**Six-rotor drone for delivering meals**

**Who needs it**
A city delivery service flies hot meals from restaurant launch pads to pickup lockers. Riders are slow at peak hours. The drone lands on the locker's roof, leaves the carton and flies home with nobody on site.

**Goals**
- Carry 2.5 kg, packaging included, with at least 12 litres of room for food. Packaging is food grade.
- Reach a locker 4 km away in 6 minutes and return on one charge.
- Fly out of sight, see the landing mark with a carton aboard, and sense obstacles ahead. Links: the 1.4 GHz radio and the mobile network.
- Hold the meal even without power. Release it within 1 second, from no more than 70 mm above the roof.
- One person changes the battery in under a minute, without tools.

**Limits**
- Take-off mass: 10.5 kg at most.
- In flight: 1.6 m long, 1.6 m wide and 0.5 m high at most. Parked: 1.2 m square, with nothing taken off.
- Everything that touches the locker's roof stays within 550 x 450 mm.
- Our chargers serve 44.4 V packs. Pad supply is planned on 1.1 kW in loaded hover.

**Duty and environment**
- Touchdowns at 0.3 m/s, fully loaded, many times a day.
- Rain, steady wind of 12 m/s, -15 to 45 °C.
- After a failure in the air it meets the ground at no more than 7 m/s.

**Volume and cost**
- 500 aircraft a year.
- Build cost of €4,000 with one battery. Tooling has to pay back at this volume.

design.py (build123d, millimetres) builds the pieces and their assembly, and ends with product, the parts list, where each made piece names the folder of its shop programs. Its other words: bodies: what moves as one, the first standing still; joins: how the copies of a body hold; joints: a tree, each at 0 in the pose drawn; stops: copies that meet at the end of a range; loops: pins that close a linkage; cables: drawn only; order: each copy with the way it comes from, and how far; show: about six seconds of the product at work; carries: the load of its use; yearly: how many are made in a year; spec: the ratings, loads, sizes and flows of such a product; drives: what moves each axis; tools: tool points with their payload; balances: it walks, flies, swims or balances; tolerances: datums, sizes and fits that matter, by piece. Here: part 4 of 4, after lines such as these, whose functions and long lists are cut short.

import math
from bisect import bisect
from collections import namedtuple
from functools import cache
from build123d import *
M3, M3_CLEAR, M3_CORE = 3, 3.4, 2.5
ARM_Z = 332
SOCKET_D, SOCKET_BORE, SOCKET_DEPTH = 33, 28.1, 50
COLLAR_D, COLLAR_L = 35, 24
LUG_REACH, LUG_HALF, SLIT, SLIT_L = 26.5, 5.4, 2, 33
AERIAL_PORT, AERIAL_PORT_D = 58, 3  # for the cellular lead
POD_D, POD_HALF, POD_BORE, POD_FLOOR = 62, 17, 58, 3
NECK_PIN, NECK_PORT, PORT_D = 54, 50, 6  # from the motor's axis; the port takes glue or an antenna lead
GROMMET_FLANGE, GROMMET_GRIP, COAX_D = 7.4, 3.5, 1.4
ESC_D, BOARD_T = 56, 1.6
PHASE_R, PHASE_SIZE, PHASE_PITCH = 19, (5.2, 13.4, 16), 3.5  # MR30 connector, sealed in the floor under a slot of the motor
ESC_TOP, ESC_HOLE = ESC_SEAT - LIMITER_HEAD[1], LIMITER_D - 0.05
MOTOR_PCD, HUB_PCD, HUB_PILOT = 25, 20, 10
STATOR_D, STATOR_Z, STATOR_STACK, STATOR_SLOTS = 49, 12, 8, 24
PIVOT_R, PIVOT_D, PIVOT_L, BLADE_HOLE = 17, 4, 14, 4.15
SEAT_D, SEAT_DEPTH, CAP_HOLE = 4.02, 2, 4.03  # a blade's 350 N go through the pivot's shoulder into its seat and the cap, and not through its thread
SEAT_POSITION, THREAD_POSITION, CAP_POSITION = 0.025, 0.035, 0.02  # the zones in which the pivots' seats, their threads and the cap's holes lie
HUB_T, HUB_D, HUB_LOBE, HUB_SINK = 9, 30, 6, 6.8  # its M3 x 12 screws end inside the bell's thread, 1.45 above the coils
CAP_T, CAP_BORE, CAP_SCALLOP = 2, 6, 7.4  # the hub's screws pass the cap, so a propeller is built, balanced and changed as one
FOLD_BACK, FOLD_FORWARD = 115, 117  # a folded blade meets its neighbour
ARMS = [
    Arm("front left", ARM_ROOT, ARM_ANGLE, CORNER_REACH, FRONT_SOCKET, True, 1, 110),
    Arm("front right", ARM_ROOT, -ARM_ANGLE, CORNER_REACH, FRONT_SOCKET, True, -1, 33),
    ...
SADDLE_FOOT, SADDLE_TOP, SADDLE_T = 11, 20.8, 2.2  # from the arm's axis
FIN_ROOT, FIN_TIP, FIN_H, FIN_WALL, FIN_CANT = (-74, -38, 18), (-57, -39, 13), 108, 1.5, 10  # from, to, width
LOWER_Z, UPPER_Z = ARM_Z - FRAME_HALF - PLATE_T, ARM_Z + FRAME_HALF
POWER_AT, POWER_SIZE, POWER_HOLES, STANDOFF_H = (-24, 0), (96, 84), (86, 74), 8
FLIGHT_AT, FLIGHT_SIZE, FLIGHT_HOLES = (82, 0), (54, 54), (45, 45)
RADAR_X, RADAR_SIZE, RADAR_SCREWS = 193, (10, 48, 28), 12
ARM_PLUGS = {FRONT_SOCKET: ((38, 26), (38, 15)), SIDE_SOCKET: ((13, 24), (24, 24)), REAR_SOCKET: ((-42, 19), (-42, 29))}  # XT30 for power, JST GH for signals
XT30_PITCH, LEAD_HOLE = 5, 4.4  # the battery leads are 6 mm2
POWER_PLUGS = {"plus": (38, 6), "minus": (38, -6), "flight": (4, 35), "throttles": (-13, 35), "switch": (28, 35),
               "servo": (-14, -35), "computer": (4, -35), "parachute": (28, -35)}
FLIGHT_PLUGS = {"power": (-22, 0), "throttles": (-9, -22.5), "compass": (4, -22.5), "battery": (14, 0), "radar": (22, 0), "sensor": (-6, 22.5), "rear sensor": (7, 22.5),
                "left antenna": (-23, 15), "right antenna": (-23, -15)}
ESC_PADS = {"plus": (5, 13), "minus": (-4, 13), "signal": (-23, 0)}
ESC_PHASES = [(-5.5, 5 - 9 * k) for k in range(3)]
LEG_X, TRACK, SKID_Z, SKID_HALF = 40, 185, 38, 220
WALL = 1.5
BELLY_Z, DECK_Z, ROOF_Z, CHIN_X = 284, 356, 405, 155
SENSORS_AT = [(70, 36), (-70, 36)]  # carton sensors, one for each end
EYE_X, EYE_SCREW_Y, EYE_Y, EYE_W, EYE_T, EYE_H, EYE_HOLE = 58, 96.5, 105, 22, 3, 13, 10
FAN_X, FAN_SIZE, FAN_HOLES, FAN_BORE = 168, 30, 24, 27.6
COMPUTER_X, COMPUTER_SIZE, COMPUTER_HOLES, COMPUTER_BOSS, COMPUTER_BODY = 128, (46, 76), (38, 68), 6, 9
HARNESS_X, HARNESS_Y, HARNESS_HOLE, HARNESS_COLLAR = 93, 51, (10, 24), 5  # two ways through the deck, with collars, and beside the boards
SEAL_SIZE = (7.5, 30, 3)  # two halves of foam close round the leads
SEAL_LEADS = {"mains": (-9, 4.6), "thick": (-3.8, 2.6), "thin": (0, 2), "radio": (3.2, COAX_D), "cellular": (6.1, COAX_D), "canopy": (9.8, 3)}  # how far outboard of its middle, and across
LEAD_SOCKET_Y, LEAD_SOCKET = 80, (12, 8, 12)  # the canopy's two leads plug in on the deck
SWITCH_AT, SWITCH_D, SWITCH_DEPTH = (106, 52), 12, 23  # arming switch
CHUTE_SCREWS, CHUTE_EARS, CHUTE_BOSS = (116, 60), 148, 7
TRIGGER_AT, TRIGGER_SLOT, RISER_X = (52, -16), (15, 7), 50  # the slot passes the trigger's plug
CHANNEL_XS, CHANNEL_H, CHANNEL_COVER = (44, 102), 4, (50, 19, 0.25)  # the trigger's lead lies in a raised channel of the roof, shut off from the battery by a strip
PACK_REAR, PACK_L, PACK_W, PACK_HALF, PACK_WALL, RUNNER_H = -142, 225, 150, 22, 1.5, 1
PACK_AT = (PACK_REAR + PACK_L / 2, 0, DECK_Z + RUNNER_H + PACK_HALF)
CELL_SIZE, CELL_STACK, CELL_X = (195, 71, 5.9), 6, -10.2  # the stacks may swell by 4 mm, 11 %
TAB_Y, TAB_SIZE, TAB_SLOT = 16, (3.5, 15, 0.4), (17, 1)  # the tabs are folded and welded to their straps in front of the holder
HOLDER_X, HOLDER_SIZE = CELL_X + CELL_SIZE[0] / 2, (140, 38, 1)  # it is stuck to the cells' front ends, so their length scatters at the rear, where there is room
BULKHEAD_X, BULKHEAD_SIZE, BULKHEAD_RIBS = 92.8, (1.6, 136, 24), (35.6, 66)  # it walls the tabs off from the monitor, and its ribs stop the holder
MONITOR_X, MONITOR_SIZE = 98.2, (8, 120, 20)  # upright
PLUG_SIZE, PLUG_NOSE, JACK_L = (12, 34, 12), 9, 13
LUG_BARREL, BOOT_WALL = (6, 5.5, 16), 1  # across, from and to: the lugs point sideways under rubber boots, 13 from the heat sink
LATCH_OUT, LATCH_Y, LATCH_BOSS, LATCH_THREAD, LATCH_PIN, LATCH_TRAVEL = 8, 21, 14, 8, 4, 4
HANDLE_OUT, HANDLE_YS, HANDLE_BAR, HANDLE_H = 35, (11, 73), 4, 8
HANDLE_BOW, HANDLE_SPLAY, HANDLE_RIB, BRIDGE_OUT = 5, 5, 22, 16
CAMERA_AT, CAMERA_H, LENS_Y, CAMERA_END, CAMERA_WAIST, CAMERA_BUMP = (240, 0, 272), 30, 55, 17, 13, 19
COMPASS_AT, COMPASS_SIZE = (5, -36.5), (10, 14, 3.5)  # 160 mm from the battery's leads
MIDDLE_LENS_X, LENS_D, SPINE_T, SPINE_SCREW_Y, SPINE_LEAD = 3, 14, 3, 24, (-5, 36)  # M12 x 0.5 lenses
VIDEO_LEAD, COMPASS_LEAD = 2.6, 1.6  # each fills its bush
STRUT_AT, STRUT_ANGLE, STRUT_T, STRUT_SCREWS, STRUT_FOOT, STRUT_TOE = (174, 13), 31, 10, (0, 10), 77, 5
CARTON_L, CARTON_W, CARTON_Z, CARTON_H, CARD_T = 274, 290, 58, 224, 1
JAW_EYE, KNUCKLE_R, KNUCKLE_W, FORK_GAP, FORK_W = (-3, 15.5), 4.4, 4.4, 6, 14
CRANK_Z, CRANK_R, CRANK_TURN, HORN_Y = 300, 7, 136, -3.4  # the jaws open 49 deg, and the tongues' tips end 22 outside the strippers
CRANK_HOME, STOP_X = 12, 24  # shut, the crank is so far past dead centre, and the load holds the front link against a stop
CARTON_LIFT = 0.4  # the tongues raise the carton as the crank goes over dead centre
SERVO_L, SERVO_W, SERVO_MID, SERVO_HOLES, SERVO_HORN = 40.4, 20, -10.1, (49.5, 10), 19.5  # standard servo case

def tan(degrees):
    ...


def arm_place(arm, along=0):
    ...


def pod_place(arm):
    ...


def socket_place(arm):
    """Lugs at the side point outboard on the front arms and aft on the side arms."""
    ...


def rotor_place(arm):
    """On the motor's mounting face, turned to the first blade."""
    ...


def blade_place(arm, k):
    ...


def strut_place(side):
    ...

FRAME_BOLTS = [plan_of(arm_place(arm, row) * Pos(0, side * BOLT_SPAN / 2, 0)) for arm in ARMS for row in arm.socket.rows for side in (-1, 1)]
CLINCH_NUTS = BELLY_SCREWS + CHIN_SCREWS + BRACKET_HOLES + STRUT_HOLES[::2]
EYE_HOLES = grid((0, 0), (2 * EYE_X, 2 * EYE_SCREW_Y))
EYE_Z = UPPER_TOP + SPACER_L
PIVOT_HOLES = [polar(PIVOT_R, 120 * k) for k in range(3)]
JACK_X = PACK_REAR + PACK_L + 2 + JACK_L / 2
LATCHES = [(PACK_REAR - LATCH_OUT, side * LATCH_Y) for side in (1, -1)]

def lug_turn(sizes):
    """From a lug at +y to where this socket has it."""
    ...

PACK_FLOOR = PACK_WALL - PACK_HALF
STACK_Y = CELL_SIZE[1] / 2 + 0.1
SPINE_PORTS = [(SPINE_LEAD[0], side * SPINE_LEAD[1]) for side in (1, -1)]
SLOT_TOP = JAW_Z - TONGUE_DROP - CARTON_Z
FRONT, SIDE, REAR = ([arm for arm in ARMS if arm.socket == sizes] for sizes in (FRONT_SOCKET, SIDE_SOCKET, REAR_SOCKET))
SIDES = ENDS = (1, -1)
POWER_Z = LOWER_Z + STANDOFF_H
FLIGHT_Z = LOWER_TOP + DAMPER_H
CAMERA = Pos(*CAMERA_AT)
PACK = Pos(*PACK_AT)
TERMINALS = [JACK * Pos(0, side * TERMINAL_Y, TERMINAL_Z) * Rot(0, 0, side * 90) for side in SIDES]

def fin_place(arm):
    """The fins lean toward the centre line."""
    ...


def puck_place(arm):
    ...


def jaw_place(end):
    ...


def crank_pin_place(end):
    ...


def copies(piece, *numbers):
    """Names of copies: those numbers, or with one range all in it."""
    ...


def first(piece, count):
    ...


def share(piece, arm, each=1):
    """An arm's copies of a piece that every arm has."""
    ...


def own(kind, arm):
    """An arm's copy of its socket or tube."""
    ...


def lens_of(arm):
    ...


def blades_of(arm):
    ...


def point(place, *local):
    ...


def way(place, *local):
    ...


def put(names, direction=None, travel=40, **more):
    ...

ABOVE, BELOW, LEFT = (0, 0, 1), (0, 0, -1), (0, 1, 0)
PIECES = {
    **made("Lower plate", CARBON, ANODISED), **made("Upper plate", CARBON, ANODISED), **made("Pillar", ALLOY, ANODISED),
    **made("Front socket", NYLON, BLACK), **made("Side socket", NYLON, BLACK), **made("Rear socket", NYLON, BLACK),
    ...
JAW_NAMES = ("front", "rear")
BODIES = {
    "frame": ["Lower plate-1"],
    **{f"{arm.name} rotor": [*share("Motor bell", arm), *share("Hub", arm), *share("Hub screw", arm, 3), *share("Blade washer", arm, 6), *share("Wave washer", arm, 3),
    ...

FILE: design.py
JOINS = [
    *([nut, "Lower plate-1", "press"] for nut in first("Clinch nut", len(CLINCH_NUTS)) + first("Frame nut", len(FRAME_BOLTS)) + first("Block nut", 4) + first("Standoff", 4)),
    *([damper, name, "press"] for damper in first("Damper", 4) for name in ("Lower plate-1", "Flight controller-1")), ["Sensor mass-1", "Flight controller-1", "glue"],
    *([block, "Cross tube-1", "glue"] for block in first("Leg block", 2)),
    *([own("arm", arm), own("socket", arm), "clamp"] for arm in ARMS),
    *([name, *share("Pod", arm), "glue"] for arm in ARMS for name in (own("arm", arm), lens_of(arm), *share("Phase connector", arm))),
    *([limiter, *share("Pod", arm), "press"] for arm in ARMS for limiter in share("Limiter", arm, 4)),
    *([limiter, *share("Motor controller", arm), "press"] for arm in ARMS for limiter in share("Lid limiter", arm, 3)),
    *([*share(name, arm), *share("Pod lid", arm), "glue"] for arm in ARMS for name in ("Pod gasket", "Thermal pad")),
    *([f"Grommet-{n}", *share("Pod", arm), "press"] for n, arm in enumerate(SIDE + REAR, 1)), *([grommet, "Camera spine-1", "press"] for grommet in ("Grommet-5", "Video grommet-1")),
    *([f"Antenna saddle-{n}", *share("Pod", arm), "glue"] for n, arm in enumerate(SIDE, 1)),
    *([f"Antenna fin-{n}", name, "glue"] for n, arm in enumerate(REAR, 1) for name in (*share("Pod", arm), own("arm", arm), f"Radio antenna-{n}")),
    *(join for n in (1, 2) for join in ([f"Elbow-{n}", "Cross tube-1", "glue"], [f"Leg-{n}", f"Elbow-{n}", "glue"], [f"Leg-{n}", f"Tee-{n}", "glue"], [f"Skid-{n}", f"Tee-{n}", "glue"])),
    *(join for n in range(1, 5) for join in ([f"Post-{n}", f"Skid-{(n + 1) // 2}", "glue"], [f"Foot-{n}", f"Post-{n}", "glue"])),
    *([camera, "Camera spine-1", "glue"] for camera in first("Camera", 3) + ["Compass-1", "Camera gasket-1"]),
    *([name, "Deck-1", "glue"] for name in first("Harness seal", 4) + first("Lead socket", 2)), ["Canopy seal-1", "Deck-1", "glue"], ["Channel cover-1", "Canopy-1", "glue"],
    *([f"Jack mount-{n}", name, "press"] for n in range(1, 5) for name in ("Battery jack-1", f"Jack sleeve-{n}")), *([f"Terminal boot-{n}", f"Cable lug-{n}", "press"] for n in (1, 2)),
    *([f"Cell pad-{n}", f"Cell-{2 * CELL_STACK - 2 + n}", "glue"] for n in (1, 2)), ["Vent patch-1", "Battery lid-1", "glue"], *([line, "Carton-1", "glue"] for line in first("Glue line", 3)),
    *([sensor, "Belly-1", "glue"] for sensor in first("Carton sensor", 2)), ["Battery lid-1", "Battery tray-1", "weld"], ["Battery monitor-1", "Battery tray-1", "glue"], ["Battery plug-1", "Battery tray-1", "glue"],
    *([f"Cell-{n}", name, "glue"] for n in range(1, 2 * CELL_STACK + 1) for name in (f"Cell-{n - 2}" if n > 2 else "Battery tray-1", "Tab holder-1"))]


def upper_washer(arm, k):
    """Between a blade and its spring; a hanging rotor's pivots count the other way round."""
    return share("Blade washer", arm, 6)[3:][-k if arm.hangs else k]


def fold_range(arm):
    """Anticlockwise from above is forward on a rotor that turns that way."""
    return [-FOLD_BACK, FOLD_FORWARD] if arm.turn > 0 else [-FOLD_FORWARD, FOLD_BACK]


JOINTS = [
    *({"name": f"{arm.name} rotor", "type": "hinge", "on": "frame", "moves": f"{arm.name} rotor", "at": point(rotor_place(arm)), "axis": [0, 0, arm.turn]} for arm in ARMS),
    *({"name": f"{arm.name} fold {k + 1}", "type": "hinge", "on": f"{arm.name} rotor", "moves": f"{arm.name} blade {k + 1}", "at": point(blade_place(arm, k)), "axis": [0, 0, 1],
       "range": fold_range(arm), "holds_by": [upper_washer(arm, k), blades_of(arm)[k]]} for arm in ARMS for k in range(3)),
    {"name": "grip", "type": "hinge", "on": "frame", "moves": "crank", "at": [0, HORN_Y, CRANK_Z], "axis": [0, 1, 0], "range": [0, CRANK_TURN]},
    *({"name": f"{name} link", "type": "hinge", "on": "crank", "moves": f"{name} link", "at": point(crank_pin_place(end), 0, 0, -HORN_Y), "axis": [0, 1, 0]} for name, end in zip(JAW_NAMES, ENDS)),
    *({"name": f"{name} jaw", "type": "hinge", "on": "frame", "moves": f"{name} jaw", "at": point(jaw_place(end)), "axis": [0, -end, 0]} for name, end in zip(JAW_NAMES, ENDS)),
    {"name": "fan", "type": "hinge", "on": "frame", "moves": "fan", "at": [FAN_X, 0, DECK_Z + 5], "axis": [0, 0, 1]},
    {"name": "battery", "type": "slide", "on": "frame", "moves": "battery", "at": list(PACK_AT), "axis": [-1, 0, 0], "range": [0, PACK_L + 20], "comes_out": True,
     "after": {"left latch": LATCH_TRAVEL, "right latch": LATCH_TRAVEL}, "holds_by": ["Latch pin-1", "Deck-1"]},
    *({"name": f"{name} latch", "type": "slide", "on": "battery", "moves": f"{name} latch", "at": [x, y, PACK_AT[2]], "axis": [0, 0, 1], "range": [0, LATCH_TRAVEL], "holds_by": "hand"}
      for name, (x, y) in zip(("left", "right"), LATCHES)),
    {"name": "carton", "type": "slide", "on": "frame", "moves": "carton", "at": [0, 0, CARTON_Z + SLOT_TOP], "axis": [0, 0, -1], "range": [CARTON_Z + CARTON_H - BELLY_Z, CARTON_Z], "comes_out": True,
     "after": {"grip": CRANK_TURN}, "holds_by": "load"}]  # it hangs on both jaws, and drops from between the four strippers when they open


def arm_steps(arm):
    pod = pod_place(arm)
    motor_side, lid_side = way(pod, 0, 0, 1), way(pod, 0, 0, -1)
    steps = [put(share("Pod", arm)), put(share("Limiter", arm, 4), lid_side, 50), put(own("arm", arm), way(pod, -1, 0, 0)), put(share("Neck screw", arm), motor_side),
             put([*share("Motor base", arm), *share("Motor stator", arm), *share("Motor bearing", arm, 2), *share("Motor bell", arm)], motor_side),
             {"group": f"{arm.name} controller", "steps": [put(share("Motor controller", arm)), put(share("Lid limiter", arm, 3), motor_side)]},
             {"group": f"{arm.name} lid", "steps": [put(share("Pod lid", arm)), put(share("Pod gasket", arm) + share("Thermal pad", arm), motor_side)]},
             *(put(names, lid_side, 50) for names in (share("Motor screw", arm, 4), share("Phase connector", arm), lens_of(arm), f"@{arm.name} controller", f"@{arm.name} lid",
                                                      share("Lid screw", arm, 3)))]
    if arm in SIDE + REAR:
        steps.append(put(f"Grommet-{(SIDE + REAR).index(arm) + 1}", lid_side))
    if arm in SIDE:
        n = SIDE.index(arm) + 1
        steps += [{"group": f"{arm.name} antenna", "steps": [put(f"Antenna saddle-{n}"), put(f"Satellite antenna-{n}", ABOVE), put(copies("Antenna screw", 2 * n - 1, 2 * n), BELOW)]},
                  put(f"@{arm.name} antenna", ABOVE)]
    if arm in REAR:
        n = REAR.index(arm) + 1
        steps += [{"group": f"{arm.name} fin", "steps": [put(f"Antenna fin-{n}"), put(f"Radio antenna-{n}", way(fin_place(arm), 0, 0, -1), 110)]}, put(f"@{arm.name} fin", way(fin_place(arm), 0, 0, 1))]
    lug = socket_place(arm) * lug_turn(arm.socket)
    name, n = ("Front clamp screw", FRONT.index(arm)) if arm in FRONT else ("Clamp screw", (SIDE + REAR).index(arm))
    return [{"group": f"{arm.name} arm", "steps": steps}, put(f"@{arm.name} arm", way(pod, 1, 0, 0), 70), put(share("Root screw", arm), way(socket_place(arm), 0, 0, 1), 12),
            *([put(f"Cellular antenna-{FRONT.index(arm) + 1}", way(lug, 0, 1, 0))] if arm in FRONT else []),
            put(copies(name, 2 * n + 1, 2 * n + 2), way(lug, 0, 0, 1), 20), put(share("Clamp nut", arm, 2), way(lug, 0, 0, -1), 8)]


def gear_steps(n, side):
    return [{"group": f"gear {n}", "steps": [put(f"Tee-{n}"), put(f"Skid-{n}", (1, 0, 0), 280), put(f"Post-{2 * n - 1}", (1, 0, 0)), put(f"Post-{2 * n}", (-1, 0, 0)),
                                             put(copies("Foot", 2 * n - 1, 2 * n), BELOW), put(f"Leg-{n}", ABOVE), put(f"Elbow-{n}", ABOVE)]},
            put(f"@gear {n}", (0, side, 0), 60), put(copies("Elbow bolt", 2 * n - 1, 2 * n), (1, 0, 0)), put(copies("Elbow nut", 2 * n - 1, 2 * n), (-1, 0, 0), 6)]


def jaw_steps(n, end):
    inward = (-end, 0, 0)
    return [{"group": f"jaw {n}", "steps": [put(f"Jaw-{n}"), put(f"Link-{n}", inward), put(f"Link pin-{n}", LEFT, 60), put(copies("Clip", 2 * n + 3, 2 * n + 4), inward, 12)]},
            put(f"@jaw {n}", BELOW), put(f"Jaw pin-{n}", LEFT, 90), put(copies("Clip", 2 * n - 1, 2 * n), inward, 8)]


def propeller_steps(arm):
    """Built on a pin jig from three blades that match within 0.02 g, and balanced to 2 g mm: 0.2 N at hover."""
    washers, outward = share("Blade washer", arm, 6), BELOW if arm.hangs else ABOVE
    stack = (washers[:3], blades_of(arm), washers[3:], share("Wave washer", arm, 3), share("Hub cap", arm), share("Blade pivot", arm, 3))
    return [{"group": f"{arm.name} propeller", "steps": [put(share("Hub", arm)), *(put(names, outward, 25) for names in stack)]},
            put(f"@{arm.name} propeller", outward, 25), put(share("Hub screw", arm, 3), outward, 30)]


ORDER = [
    put("Lower plate-1"), put(first("Clinch nut", len(CLINCH_NUTS)), ABOVE), put(first("Frame nut", len(FRAME_BOLTS)) + first("Block nut", 4) + first("Standoff", 4), BELOW),
    put("Stop screw-1", ABOVE), put("Stop washer-1", BELOW), put("Grip stop-1", BELOW),
    put("Servo cradle-1", BELOW), put(first("Cradle screw", 2), ABOVE), put("Power board-1", ABOVE), put(first("Board screw", 4), ABOVE), put(first("Damper", 4), ABOVE),
    {"group": "flight controller", "steps": [put("Flight controller-1"), put("Sensor mass-1", BELOW)]}, put("@flight controller", ABOVE), put("Radar-1", ABOVE), put(first("Radar screw", 2), BELOW),
    {"group": "axle", "steps": [put("Cross tube-1"), put("Leg block-1", LEFT, 120), put("Leg block-2", (0, -1, 0), 120)]},  # bonded in a jig, square to the tube's holes
    put([own("socket", arm) for arm in ARMS], ABOVE), put("@axle", ABOVE), put(first("Pillar", 6), ABOVE), put(first("Pillar screw", 6), BELOW),
    {"group": "upper plate", "steps": [put("Upper plate-1"), put(copies("Pillar", 7, 8), BELOW), put(copies("Pillar screw", 9, 10), ABOVE)]}, put("@upper plate", ABOVE, 60),
    put(first("Frame bolt", len(FRAME_BOLTS)) + first("Block bolt", 4), ABOVE, 45), put(copies("Pillar screw", 7, 8), ABOVE),
    put(first("Jaw bracket", 2), BELOW), put(first("Bracket screw", 4), BELOW),
    put(["Servo-1", "Servo crank-1"], BELOW), put(first("Servo washer", 4), LEFT, 12), put(first("Servo screw", 4), LEFT, 12), put(first("Crank washer", 2), LEFT, 12),
    *(step for n, end in enumerate(ENDS, 1) for step in jaw_steps(n, end)), put(first("Crank pin", 2), LEFT, 15),
    *(step for arm in ARMS for step in arm_steps(arm)),
    {"group": "belly", "steps": [put("Belly-1"), put(first("Carton sensor", 2), ABOVE, 60)]}, put("@belly", BELOW, 100), put("Chin-1", BELOW, 100), put(first("Belly screw", 6), BELOW),
    {"group": "camera bar", "steps": [put("Camera spine-1"), put(["Grommet-5", "Video grommet-1"], ABOVE), put("Camera gasket-1", BELOW), put(first("Camera", 3) + ["Compass-1"], BELOW),
                                      put("Camera housing-1", BELOW), put(first("Spine screw", 2), ABOVE), put(first("Camera strut", 2), ABOVE), put(first("Strut screw", 2), ABOVE)]},
    put("@camera bar", BELOW, 60), put(first("Strut bolt", 4), BELOW),
    *(step for n, side in enumerate(SIDES, 1) for step in gear_steps(n, side)),
    put("Deck-1", ABOVE), put(first("Eye spacer", 4), ABOVE), put(first("Parachute eye", 4), ABOVE), put(first("Eye screw", 4), ABOVE),  # the looms' free ends come up through the deck
    put(copies("Harness seal", 1, 3) + first("Lead socket", 2) + ["Canopy seal-1"], ABOVE), put(copies("Harness seal", 2, 4), ABOVE), put("Computer-1", ABOVE), put(first("Deck screw", 4), ABOVE),
    {"group": "jack", "steps": [put("Battery jack-1"), put(first("Jack mount", 4), BELOW, 12), put(first("Jack sleeve", 4), BELOW)]}, put("@jack", ABOVE),
    put(first("Jack washer", 4), ABOVE), put(first("Jack screw", 4), ABOVE),
    put(first("Cable lug", 2), ABOVE), put(first("Terminal screw", 2), ABOVE), *(put(f"Terminal boot-{n}", (0, side, 0), 25) for n, side in enumerate(SIDES, 1)),
    put(["Fan frame-1", "Fan rotor-1"], ABOVE), put(first("Fan screw", 2), ABOVE), put("Air hood-1", ABOVE), put(first("Hood screw", 2), ABOVE),
    {"group": "canopy", "steps": [put("Canopy-1"), put("Arming switch-1", ABOVE), put("Switch nut-1", BELOW, 60), put("Parachute-1", ABOVE), put(first("Parachute screw", 4), ABOVE),
                                  put("Channel cover-1", BELOW, 60)]},
    put("@canopy", ABOVE, 60), put(first("Canopy screw", 4), ABOVE, 50),  # its two leads are plugged in while it is held above the deck
    put("Parachute cover-1", ABOVE, 50), put(first("Cover screw", 2), ABOVE),
    *(step for arm in ARMS for step in propeller_steps(arm)),
    {"group": "cells", "steps": [put("Tab holder-1"), *(put(cell, (-1, 0, 0), 10) for cell in first("Cell", 2 * CELL_STACK))]},  # their straps are welded on before they go in
    {"group": "battery", "steps": [put("Battery tray-1"), put("@cells", ABOVE), put("Battery monitor-1", ABOVE), put("Battery plug-1", ABOVE),
                                   put(first("Cell pad", 2), ABOVE), put("Battery lid-1", ABOVE), put("Vent patch-1", ABOVE)]},
    put("@battery", (-1, 0, 0), PACK_L + 30), *(put([f"Latch body-{n}", f"Latch pin-{n}"], ABOVE) for n in (1, 2)),
    {"group": "carton", "steps": [put("Carton-1"), put(first("Glue line", 3), in_place="poured")]},
    put("@carton", BELOW, CARTON_H + 40)]  # with the grip open


def cable(d, finish, *points, body="frame"):
    """Straight runs between the points, joined by bends of three diameters' radius or more."""
    points = [Vector(p) for p in points]
    ways = [(b - a).normalized() for a, b in zip(points, points[1:])]
    through = [(points[0], ways[0])]
    for corner, before, after in zip(points[1:], ways, ways[1:]):
        run = max(3.1 * d * tan(before.get_angle(after) / 2), 1)
        through += [(corner - before * run, before), (corner + after * run, after)]
    through.append((points[-1], ways[-1]))
    return {"d": d, "finish": f"{finish} rubber", "through": [[body, [round(v, 2) for v in place], [round(v, 3) for v in heading]] for place, heading in through]}


LOOM_Z = UPPER_Z - 2.5  # the looms run under the upper plate, over the cross tube
PORT_Z = DECK_Z + COMPUTER_BOSS + 5.5  # the computer's sockets, in its two sides
PORT_Y = COMPUTER_HOLES[1] / 2 - 5
ARCH_Z = DECK_Z + HARNESS_COLLAR + SEAL_SIZE[2] + 11  # above the seals


def rise(x, y, z, top=LOOM_Z):
    return [(x, y, z), (x, y, top)]


def from_power(x, y):
    return rise(POWER_AT[0] + x, POWER_AT[1] + y, POWER_Z + BOARD_T)


def to_power(plug):
    return from_power(*POWER_PLUGS[plug])[::-1]


def to_flight(plug, top=LOOM_Z - 2):
    x, y = FLIGHT_PLUGS[plug]
    return rise(FLIGHT_AT[0] + x, FLIGHT_AT[1] + y, FLIGHT_Z + BOARD_T, top)[::-1]


def through_deck(side, lead, z=LOOM_Z, top=ARCH_Z):
    """Up through a collar and its own notch of the seal."""
    return rise(HARNESS_X, side * (HARNESS_Y + SEAL_LEADS[lead][0]), z, top)


def to_computer(side, lead, port, z=LOOM_Z):
    """Through the deck, and into a socket so far from the computer's middle."""
    low, high = through_deck(side, lead, z)
    return [low, high, (COMPUTER_X + port, high[1], PORT_Z), (COMPUTER_X + port, side * PORT_Y, PORT_Z)]


def through_arm(arm, y, z, end):
    """From before the socket's inner end to so far from the motor's axis, at y and z from the tube's."""
    return [point(arm_place(arm), arm.socket.start - 2, y, z), point(arm_place(arm), arm.reach - end, y, z)]


def plug_pins(arm):
    """Plus, minus and signal on the power board."""
    side = math.copysign(1, arm.heading)
    (x, y), signal = ARM_PLUGS[arm.socket]
    dx, dy = (XT30_PITCH / 2, 0) if arm in SIDE else (0, XT30_PITCH / 2)
    return [(x + dx, side * (y + dy)), (x - dx, side * (y - dy)), (signal[0], side * signal[1])]


def arm_cables(arm):
    pod, board_top, up = pod_place(arm), ESC_TOP, -1 if arm.hangs else 1
    leads = []
    for pin_, (pad, d, finish, y, z) in zip(plug_pins(arm), (("plus", 2.6, "red", 3, 0), ("minus", 2.6, "black", -3, 0), ("signal", 2, "grey", 0, -3.5))):
        start = from_power(*pin_)
        over = [(LEG_X + 22, start[0][1], LOOM_Z)] * (arm in FRONT)
        leads.append(cable(d, finish, *start, *over, *through_arm(arm, up * y, up * z, POD_D / 2 + 2), point(pod, *ESC_PADS[pad], z), point(pod, *ESC_PADS[pad], board_top)))
    for k, pad in enumerate(ESC_PHASES):  # the loop lets the controller come 40 mm out of the pod, to part the connector
        y = PHASE_PITCH * (1 - k)
        loop = (*rise(*pad, board_top, 9), *rise(7, y, 9, -7), *rise(PHASE_R, y, -7, POD_HALF - PHASE_SIZE[2]))
        leads += [cable(1.8, "black", *(point(pod, *place) for place in run)) for run in (loop, rise(PHASE_R, y, POD_HALF, POD_HALF + STATOR_Z - STATOR_STACK / 2 - 2.5))]
    return leads


def antenna_cable(arm):
    side, pod, inside = math.copysign(1, arm.heading), pod_place(arm), through_arm(arm, 0, 4, NECK_PORT)[::-1]
    if arm in SIDE:
        inward = [(8, side * 38, LOOM_Z - 2), (LEG_X, side * 20, LOOM_Z - 2)]
        return cable(COAX_D, "black", point(puck_place(arm)), *inside, *inward, *to_flight("left antenna" if side > 0 else "right antenna"))
    if arm in REAR:
        foot = [point(fin_place(arm), FIN_ROOT[1] - 6, 0, SADDLE_TOP + 8), point(pod, -NECK_PORT, 0, -SADDLE_TOP)]
        return cable(COAX_D, "black", *foot, *inside, (-72, side * 43, LOOM_Z), (LEG_X, side * 47, LOOM_Z), *to_computer(side, "radio", -1))
    port = [point(socket_place(arm), x, y, 0) for x, y in ((-COLLAR_L + 1, LUG_REACH + 1.5), (-40, SOCKET_D / 2 + 5), (-AERIAL_PORT, SOCKET_D / 2 + 5), (-AERIAL_PORT, 7), (arm.socket.start - arm.socket.mouth - 4, 7))]
    return cable(COAX_D, "black", *port, *to_computer(side, "cellular", 3, ARM_Z + 4))

def riser(x, y):
    """From under the packed canopy, over the hull's shoulder, to an eye."""
    end, side = math.copysign(1, x), math.copysign(1, y)
    run = [(RISER_X, 30, ROOF_Z + CHUTE_BOSS), (RISER_X, 42, ROOF_Z + 2), (RISER_X + 2, 79, ROOF_Z + 2), (RISER_X + 4, 90, ROOF_Z - 4), (EYE_X - 2, 98, ROOF_Z - 13), (EYE_X, EYE_Y, EYE_Z + EYE_H + EYE_W / 2)]
    return {**cable(2, "black", *((end * u, side * v, z) for u, v, z in run)), "finish": "black fabric"}


def pack_cables():
    """The cells lie turned over in turn, so that straps from tab to tab put them in series: down one stack and up the other. All that crosses the bulkhead is sleeved."""
    def tab(side, k, far):
        return Vector(HOLDER_X + TAB_SIZE[0] - 1, side * (STACK_Y + (TAB_Y if far else -TAB_Y)), PACK_FLOOR + (k + 0.5) * CELL_SIZE[2])

    def lead(d, finish, *run):
        return cable(d, finish, *(point(PACK, *place) for place in run), body="battery")

    top, plug, over = PACK_FLOOR + MONITOR_SIZE[2], PACK_L / 2 + 2 - PLUG_SIZE[0], PACK_FLOOR + CELL_STACK * CELL_SIZE[2] + 1
    straps = [(tab(side, k, k % 2 == 0), tab(side, k + 1, k % 2 == 0)) for side in SIDES for k in range(CELL_STACK - 1)] + [(tab(1, 0, False), tab(-1, 0, False))]
    leads = [{**lead(1, "grey", *strap), "finish": "copper"} for strap in straps]  # straps are copper strip 15 x 1 and the mains 10 x 2, drawn by their thickness
    for start, end in straps:
        x, y, z = start * 0.6 + end * 0.4
        y += (start.Z - PACK_FLOOR) / 3 - 7 if end.Z > start.Z else 0
        leads.append(lead(0.8, "grey", start * 0.6 + end * 0.4, *rise(BULKHEAD_X - 1.5, y, z + 3, over), *rise(MONITOR_X - 1, y, over, top)))
    for side, finish in zip(SIDES, ("red", "black")):
        end = tab(side, CELL_STACK - 1, False)
        leads.append(lead(2, finish, end, *rise(MONITOR_X + 2, end.Y, end.Z, top)))
    return leads + [lead(d, finish, (MONITOR_X - 2, y, top), (MONITOR_X + 1, y, 3), (plug, y, 3)) for d, finish, y in ((2, "red", 9), (2, "black", -9), (1.6, "grey", 0))]


def camera_cables():
    level = -SPINE_T - 8
    links = [cable(1.2, finish, *(point(CAMERA, 7, side * y, level + 1.5 * k) for y in (9, LENS_Y - 9))) for side in SIDES for k, finish in enumerate(("red", "black", "grey"))]
    left, right = ([point(strut_place(side), u, -side * (STRUT_T / 2 + 2), z - LOWER_Z) for u, z in ((48, 286), (14, 304), (-5, 304))] for side in SIDES)
    video = [*(point(CAMERA, *place) for place in ((SPINE_LEAD[0], LENS_Y - 9, level + 0.5), *rise(*SPINE_PORTS[0], level - 1.5, 10))), *left, *rise(CHIN_X + 4, 0, 304, ARM_Z + 6), (HARNESS_X, 22, ARM_Z + 6)]
    heading = [*(point(CAMERA, *place) for place in (*rise(*COMPASS_AT, -SPINE_T - COMPASS_SIZE[2], level - 4), *rise(*SPINE_PORTS[1], level - 4, 10))), *right, *rise(CHIN_X + 4, -4, 304, ARM_Z + 9)]
    return [*links, cable(VIDEO_LEAD, "black", *video, *to_computer(1, "thick", -11, ARM_Z + 6)), cable(COMPASS_LEAD, "grey", *heading, *to_flight("compass", ARM_Z + 9))]


def canopy_cables():
    """From the power board to the deck's two sockets, and on from these in a loop of slack in the front bay, clear of the battery."""
    def slack(y, high):
        return [(HARNESS_X + LEAD_SOCKET[0] / 2, y, low), *rise(143, y, low, high)]

    low, channel = DECK_Z + LEAD_SOCKET[2] / 2, ROOF_Z - WALL + CHANNEL_H / 2
    looms = [cable(3, "grey", *to_power(plug)[::-1], (LEG_X, side * 52, LOOM_Z), *through_deck(side, "canopy", UPPER_Z - 7, ARCH_Z + 3),
                   *rise(HARNESS_X, side * LEAD_SOCKET_Y, ARCH_Z + 3, DECK_Z + LEAD_SOCKET[2])) for side, plug in zip(SIDES, ("switch", "parachute"))]
    switch = [cable(1.6, finish, *slack(LEAD_SOCKET_Y - 2 * k, ARCH_Z + 1), (SWITCH_AT[0] + 2.5 * k, LEAD_SOCKET_Y - 2 * k, ARCH_Z + 1),
                    *rise(SWITCH_AT[0] + 2.5 * k, SWITCH_AT[1], ARCH_Z + 1, ROOF_Z - SWITCH_DEPTH)) for k, finish in zip(SIDES, ("red", "grey"))]
    x, y = TRIGGER_AT
    trigger = [*slack(-LEAD_SOCKET_Y, ARCH_Z + 9), (112, -LEAD_SOCKET_Y, ARCH_Z + 9), (112, y, ROOF_Z - 8), (CHANNEL_XS[1] - 9, y, channel), (x + 3, y, channel), (x - 3.5, y, ROOF_Z + CHUTE_BOSS)]
    return [*looms, *switch, cable(3, "grey", *trigger)]


def mains_cable(side, pole, finish):
    """From a lug's barrel over the jack's ear, down through the deck, and over the cross tube."""
    barrel = point(TERMINALS[SIDES.index(side)], LUG_BARREL[2], 0, LUG_BARREL[0] / 2)
    return cable(SEAL_LEADS["mains"][1], finish, barrel, *through_deck(side, "mains", ARM_Z + 1, barrel[2])[::-1], (LEG_X + 16, side * 28, LOOM_Z), *to_power(pole))


# Rails and what hangs on them
#   44.4 V, 65 A peak: twelve cells, each with a sense wire > monitor with fuse and pre-charge > plug and jack > booted lugs and two 6 mm2 leads > power board >
#     six 20 A fuses, XT30 and 1.5 mm2 pairs, 11 A each. A controller stops feeding back at 54 V, and the clamp opens at 57 V;
#     controllers and 5 V converters bear 80 V or more, the 12 V and 6.8 V converters 65 V, and each has its fuse
#   Each motor: its own controller in the pod, with its leads soldered on before it goes in; three 1 mm2 phase leads and an MR30, 15 A;
#     it is sensed by its windings and braked by them; the lamp is on the controller
#   Throttle: a line of its own from the flight controller to each arm, through 10k and past a 4.7 V clamp, with a ground through a 50 mA resettable fuse;
#     CAN, at 250 kbit/s, on transceivers for 60 V and past 54 V TVS arrays at the plugs, brings the reports and stands in for a broken line. So an arm that loses its minus lead stops alone
#   12 V, 2 A, power board: computer, on a sleeved pair, with a CAN pair, from a five-way plug; it feeds the fan, the three cameras and the cellular and radio antennas' leads
#   5 V, 1 A, twice, power board: flight controller, on two leads; it feeds radar, compass and carton sensors, each through a current-limit switch, and the satellite antennas, and reads the battery's monitor
#   6.8 V, 3 A, power board: grip servo, on a four-core lead with its pulse and position lines, from a four-way plug
#   Stop: either 5 V > arming switch > parachute trigger's contact, both with two poles and doubled wires > a diode and a resistor for each arm > the break input of
#     its controller's timer, which shuts the gates 0.3 s later; the processors stay alive
# Grey leads and those of fan, computer and camera bar have several cores in one sleeve, and are drawn as one; the plugs on the boards, and the ties
# that hold the looms to the plates and the wires to the pods' necks, are left out
CABLES = [
    mains_cable(1, "plus", "red"), mains_cable(-1, "minus", "black"),
    cable(2, "grey", *rise(JACK_X + 4, 8, PACK_AT[2] - PLUG_SIZE[2] / 2 - 1, DECK_Z + 9), (JACK_X + 11.5, 22, DECK_Z + 9), (JACK_X + 11.5, 44, ARCH_Z - 4), *through_deck(1, "thin", ARM_Z + 4, ARCH_Z - 2)[::-1],
          *to_flight("battery", ARM_Z + 4)),
    *(lead for arm in ARMS for lead in (*arm_cables(arm), antenna_cable(arm))),
    cable(3, "grey", *to_power("flight")[::-1], (LEG_X - 30, 12, LOOM_Z), (to_flight("power")[0][0], 0, LOOM_Z), to_flight("power")[1]),
    cable(3, "grey", *to_power("throttles")[::-1], (0, -20, LOOM_Z), *to_flight("throttles", LOOM_Z)),
    *(cable(SEAL_LEADS[lead][1], finish, *from_power(POWER_PLUGS["computer"][0] + pin_x, POWER_PLUGS["computer"][1]), (LEG_X + 12, y, LOOM_Z), *to_computer(-1, lead, port, UPPER_Z - 6))
      for finish, pin_x, y, lead, port in (("red", -2.5, -40, "thick", -11), ("grey", 2.5, -43, "thin", -6))),
    cable(2, "grey", (SERVO_MID + SERVO_L / 2, -44, CRANK_Z), (20, -44, CRANK_Z), (20, -57, CRANK_Z), *rise(-38, -57, CRANK_Z, ARM_Z + 8), (-38, -35, ARM_Z + 8), to_power("servo")[1]),
    cable(2, "grey", (RADAR_X - RADAR_SIZE[0] / 2, -9, ARM_Z + 4), *to_flight("radar", ARM_Z + 4)),
    cable(1.6, "grey", *rise(SENSORS_AT[0][0], SENSORS_AT[0][1] + 2, BELLY_Z + WALL + 6, ARM_Z + 4), *to_flight("sensor", ARM_Z + 4)),
    cable(1.6, "grey", *rise(SENSORS_AT[1][0], SENSORS_AT[1][1] + 2, BELLY_Z + WALL + 6, LOWER_Z - 4), *rise(58, SENSORS_AT[1][1] + 2, LOWER_Z - 4, ARM_Z),
          *to_flight("rear sensor", ARM_Z)),  # forward under the lower plate, and up through its window
    cable(1.6, "red", (FAN_X + 4, -FAN_SIZE / 2, DECK_Z + 3), (FAN_X + 4, -48, DECK_Z + 3), (COMPUTER_X + 10, -48, PORT_Z), (COMPUTER_X + 10, -PORT_Y, PORT_Z)),
    *camera_cables(), *canopy_cables(), *pack_cables(), *(riser(x, y) for x, y in EYE_HOLES)]

ROTORS = [f"{arm.name} rotor" for arm in ARMS]
product = {
    "name": "Six-rotor food delivery drone",
    "yearly": 500,
    "pieces": PIECES,
    "bodies": BODIES,
    "joins": JOINS,
    "joints": JOINTS,
    "stops": [{"joint": "grip", "at": 0, "between": ["Link-1", "Grip stop-1"]}],
    "loops": [{"between": [f"{name} link", f"{name} jaw"], "at": point(jaw_place(end), JAW_EYE[0], 0, JAW_EYE[1]), "axis": [0, 1, 0]} for name, end in zip(JAW_NAMES, ENDS)],
    "drives": [*({"joint": rotor, "by": [f"Motor stator-{n}", f"Motor bell-{n}"], "rated": 0.55, "peak": 0.95, "speed": 4200 * 6} for n, rotor in enumerate(ROTORS, 1)),
               {"joint": "grip", "by": ["Servo-1", "Servo crank-1"], "rated": 0.65, "peak": 2, "speed": 375},
               {"joint": "fan", "by": ["Fan frame-1", "Fan rotor-1"], "rated": 0.0003, "peak": 0.0006, "speed": 8500 * 6}],
    "tools": [{"on": "Carton-1", "at": [0, 0, CARTON_Z + CARTON_H / 2], "payload_kg": 2.5}],  # the carton included
    "balances": True,
    "cables": CABLES,
    "order": ORDER,
    "show": [{"move": {rotor: 1080 for rotor in [*ROTORS, "fan"]}, "seconds": 3, "steady": True, "light": True}, {"move": {"grip": CRANK_HOME, "carton": -CARTON_LIFT}, "seconds": 0.2},
             {"move": {"grip": CRANK_TURN}, "seconds": 0.5}, {"move": {"carton": CARTON_Z}, "seconds": 0.6}, {"move": {rotor: 1800 for rotor in [*ROTORS, "fan"]}, "seconds": 1.5, "steady": True}],
    "carries": [{"on": first("Jaw", 2), "newtons": 75}],
    "tolerances": {  # the three seats of a hub, and the three holes of a cap, are each finished in one set-up
        "Hub": {"datums": [[HUB_D / 2 - 5, 0, 0], [HUB_PILOT / 2, 0, HUB_T / 2]],
                "features": [{"at": [x, y, z], "d": d, "position": zone} for x, y in PIVOT_HOLES
                             for z, d, zone in ((HUB_T - SEAT_DEPTH / 2, SEAT_D, SEAT_POSITION), (HUB_T / 2, M3, THREAD_POSITION))]},
        "Hub cap": {"datums": [[PIVOT_R / 2, 0, 0]], "features": [{"at": [x, y, CAP_T / 2], "d": CAP_HOLE, "position": CAP_POSITION} for x, y in PIVOT_HOLES]}},
    "spec": {"grams": 7300,  # 9.5 kg at take-off, less 2.5 of payload, with the empty carton
             "volts": 44.4, "watts": 1100,
             "mates": [["Pod-1", f"PCD {MOTOR_PCD}"], ["Hub-1", f"PCD {HUB_PCD}"], ["Flight controller-1", f"holes {FLIGHT_HOLES[0]}"]],
             "loads": [{"on": "Hub-4", "newtons": 31, "way": list(ABOVE)},  # thrust of twice the weight
                       {"on": "Cross tube-1", "newtons": 280, "way": list(BELOW), "at": [LEG_X, 0, ARM_Z]},  # landing at 3 g
                       {"on": "Battery tray-1", "newtons": 40, "way": [-1, 0, 0], "at": [PACK_REAR - HANDLE_RIB, 30, PACK_AT[2] - HANDLE_H / 2]},  # unplugging by one handle
                       {"on": "Parachute eye-1", "newtons": 470, "way": list(ABOVE)}]}}  # opening at 5 g, all on one riser
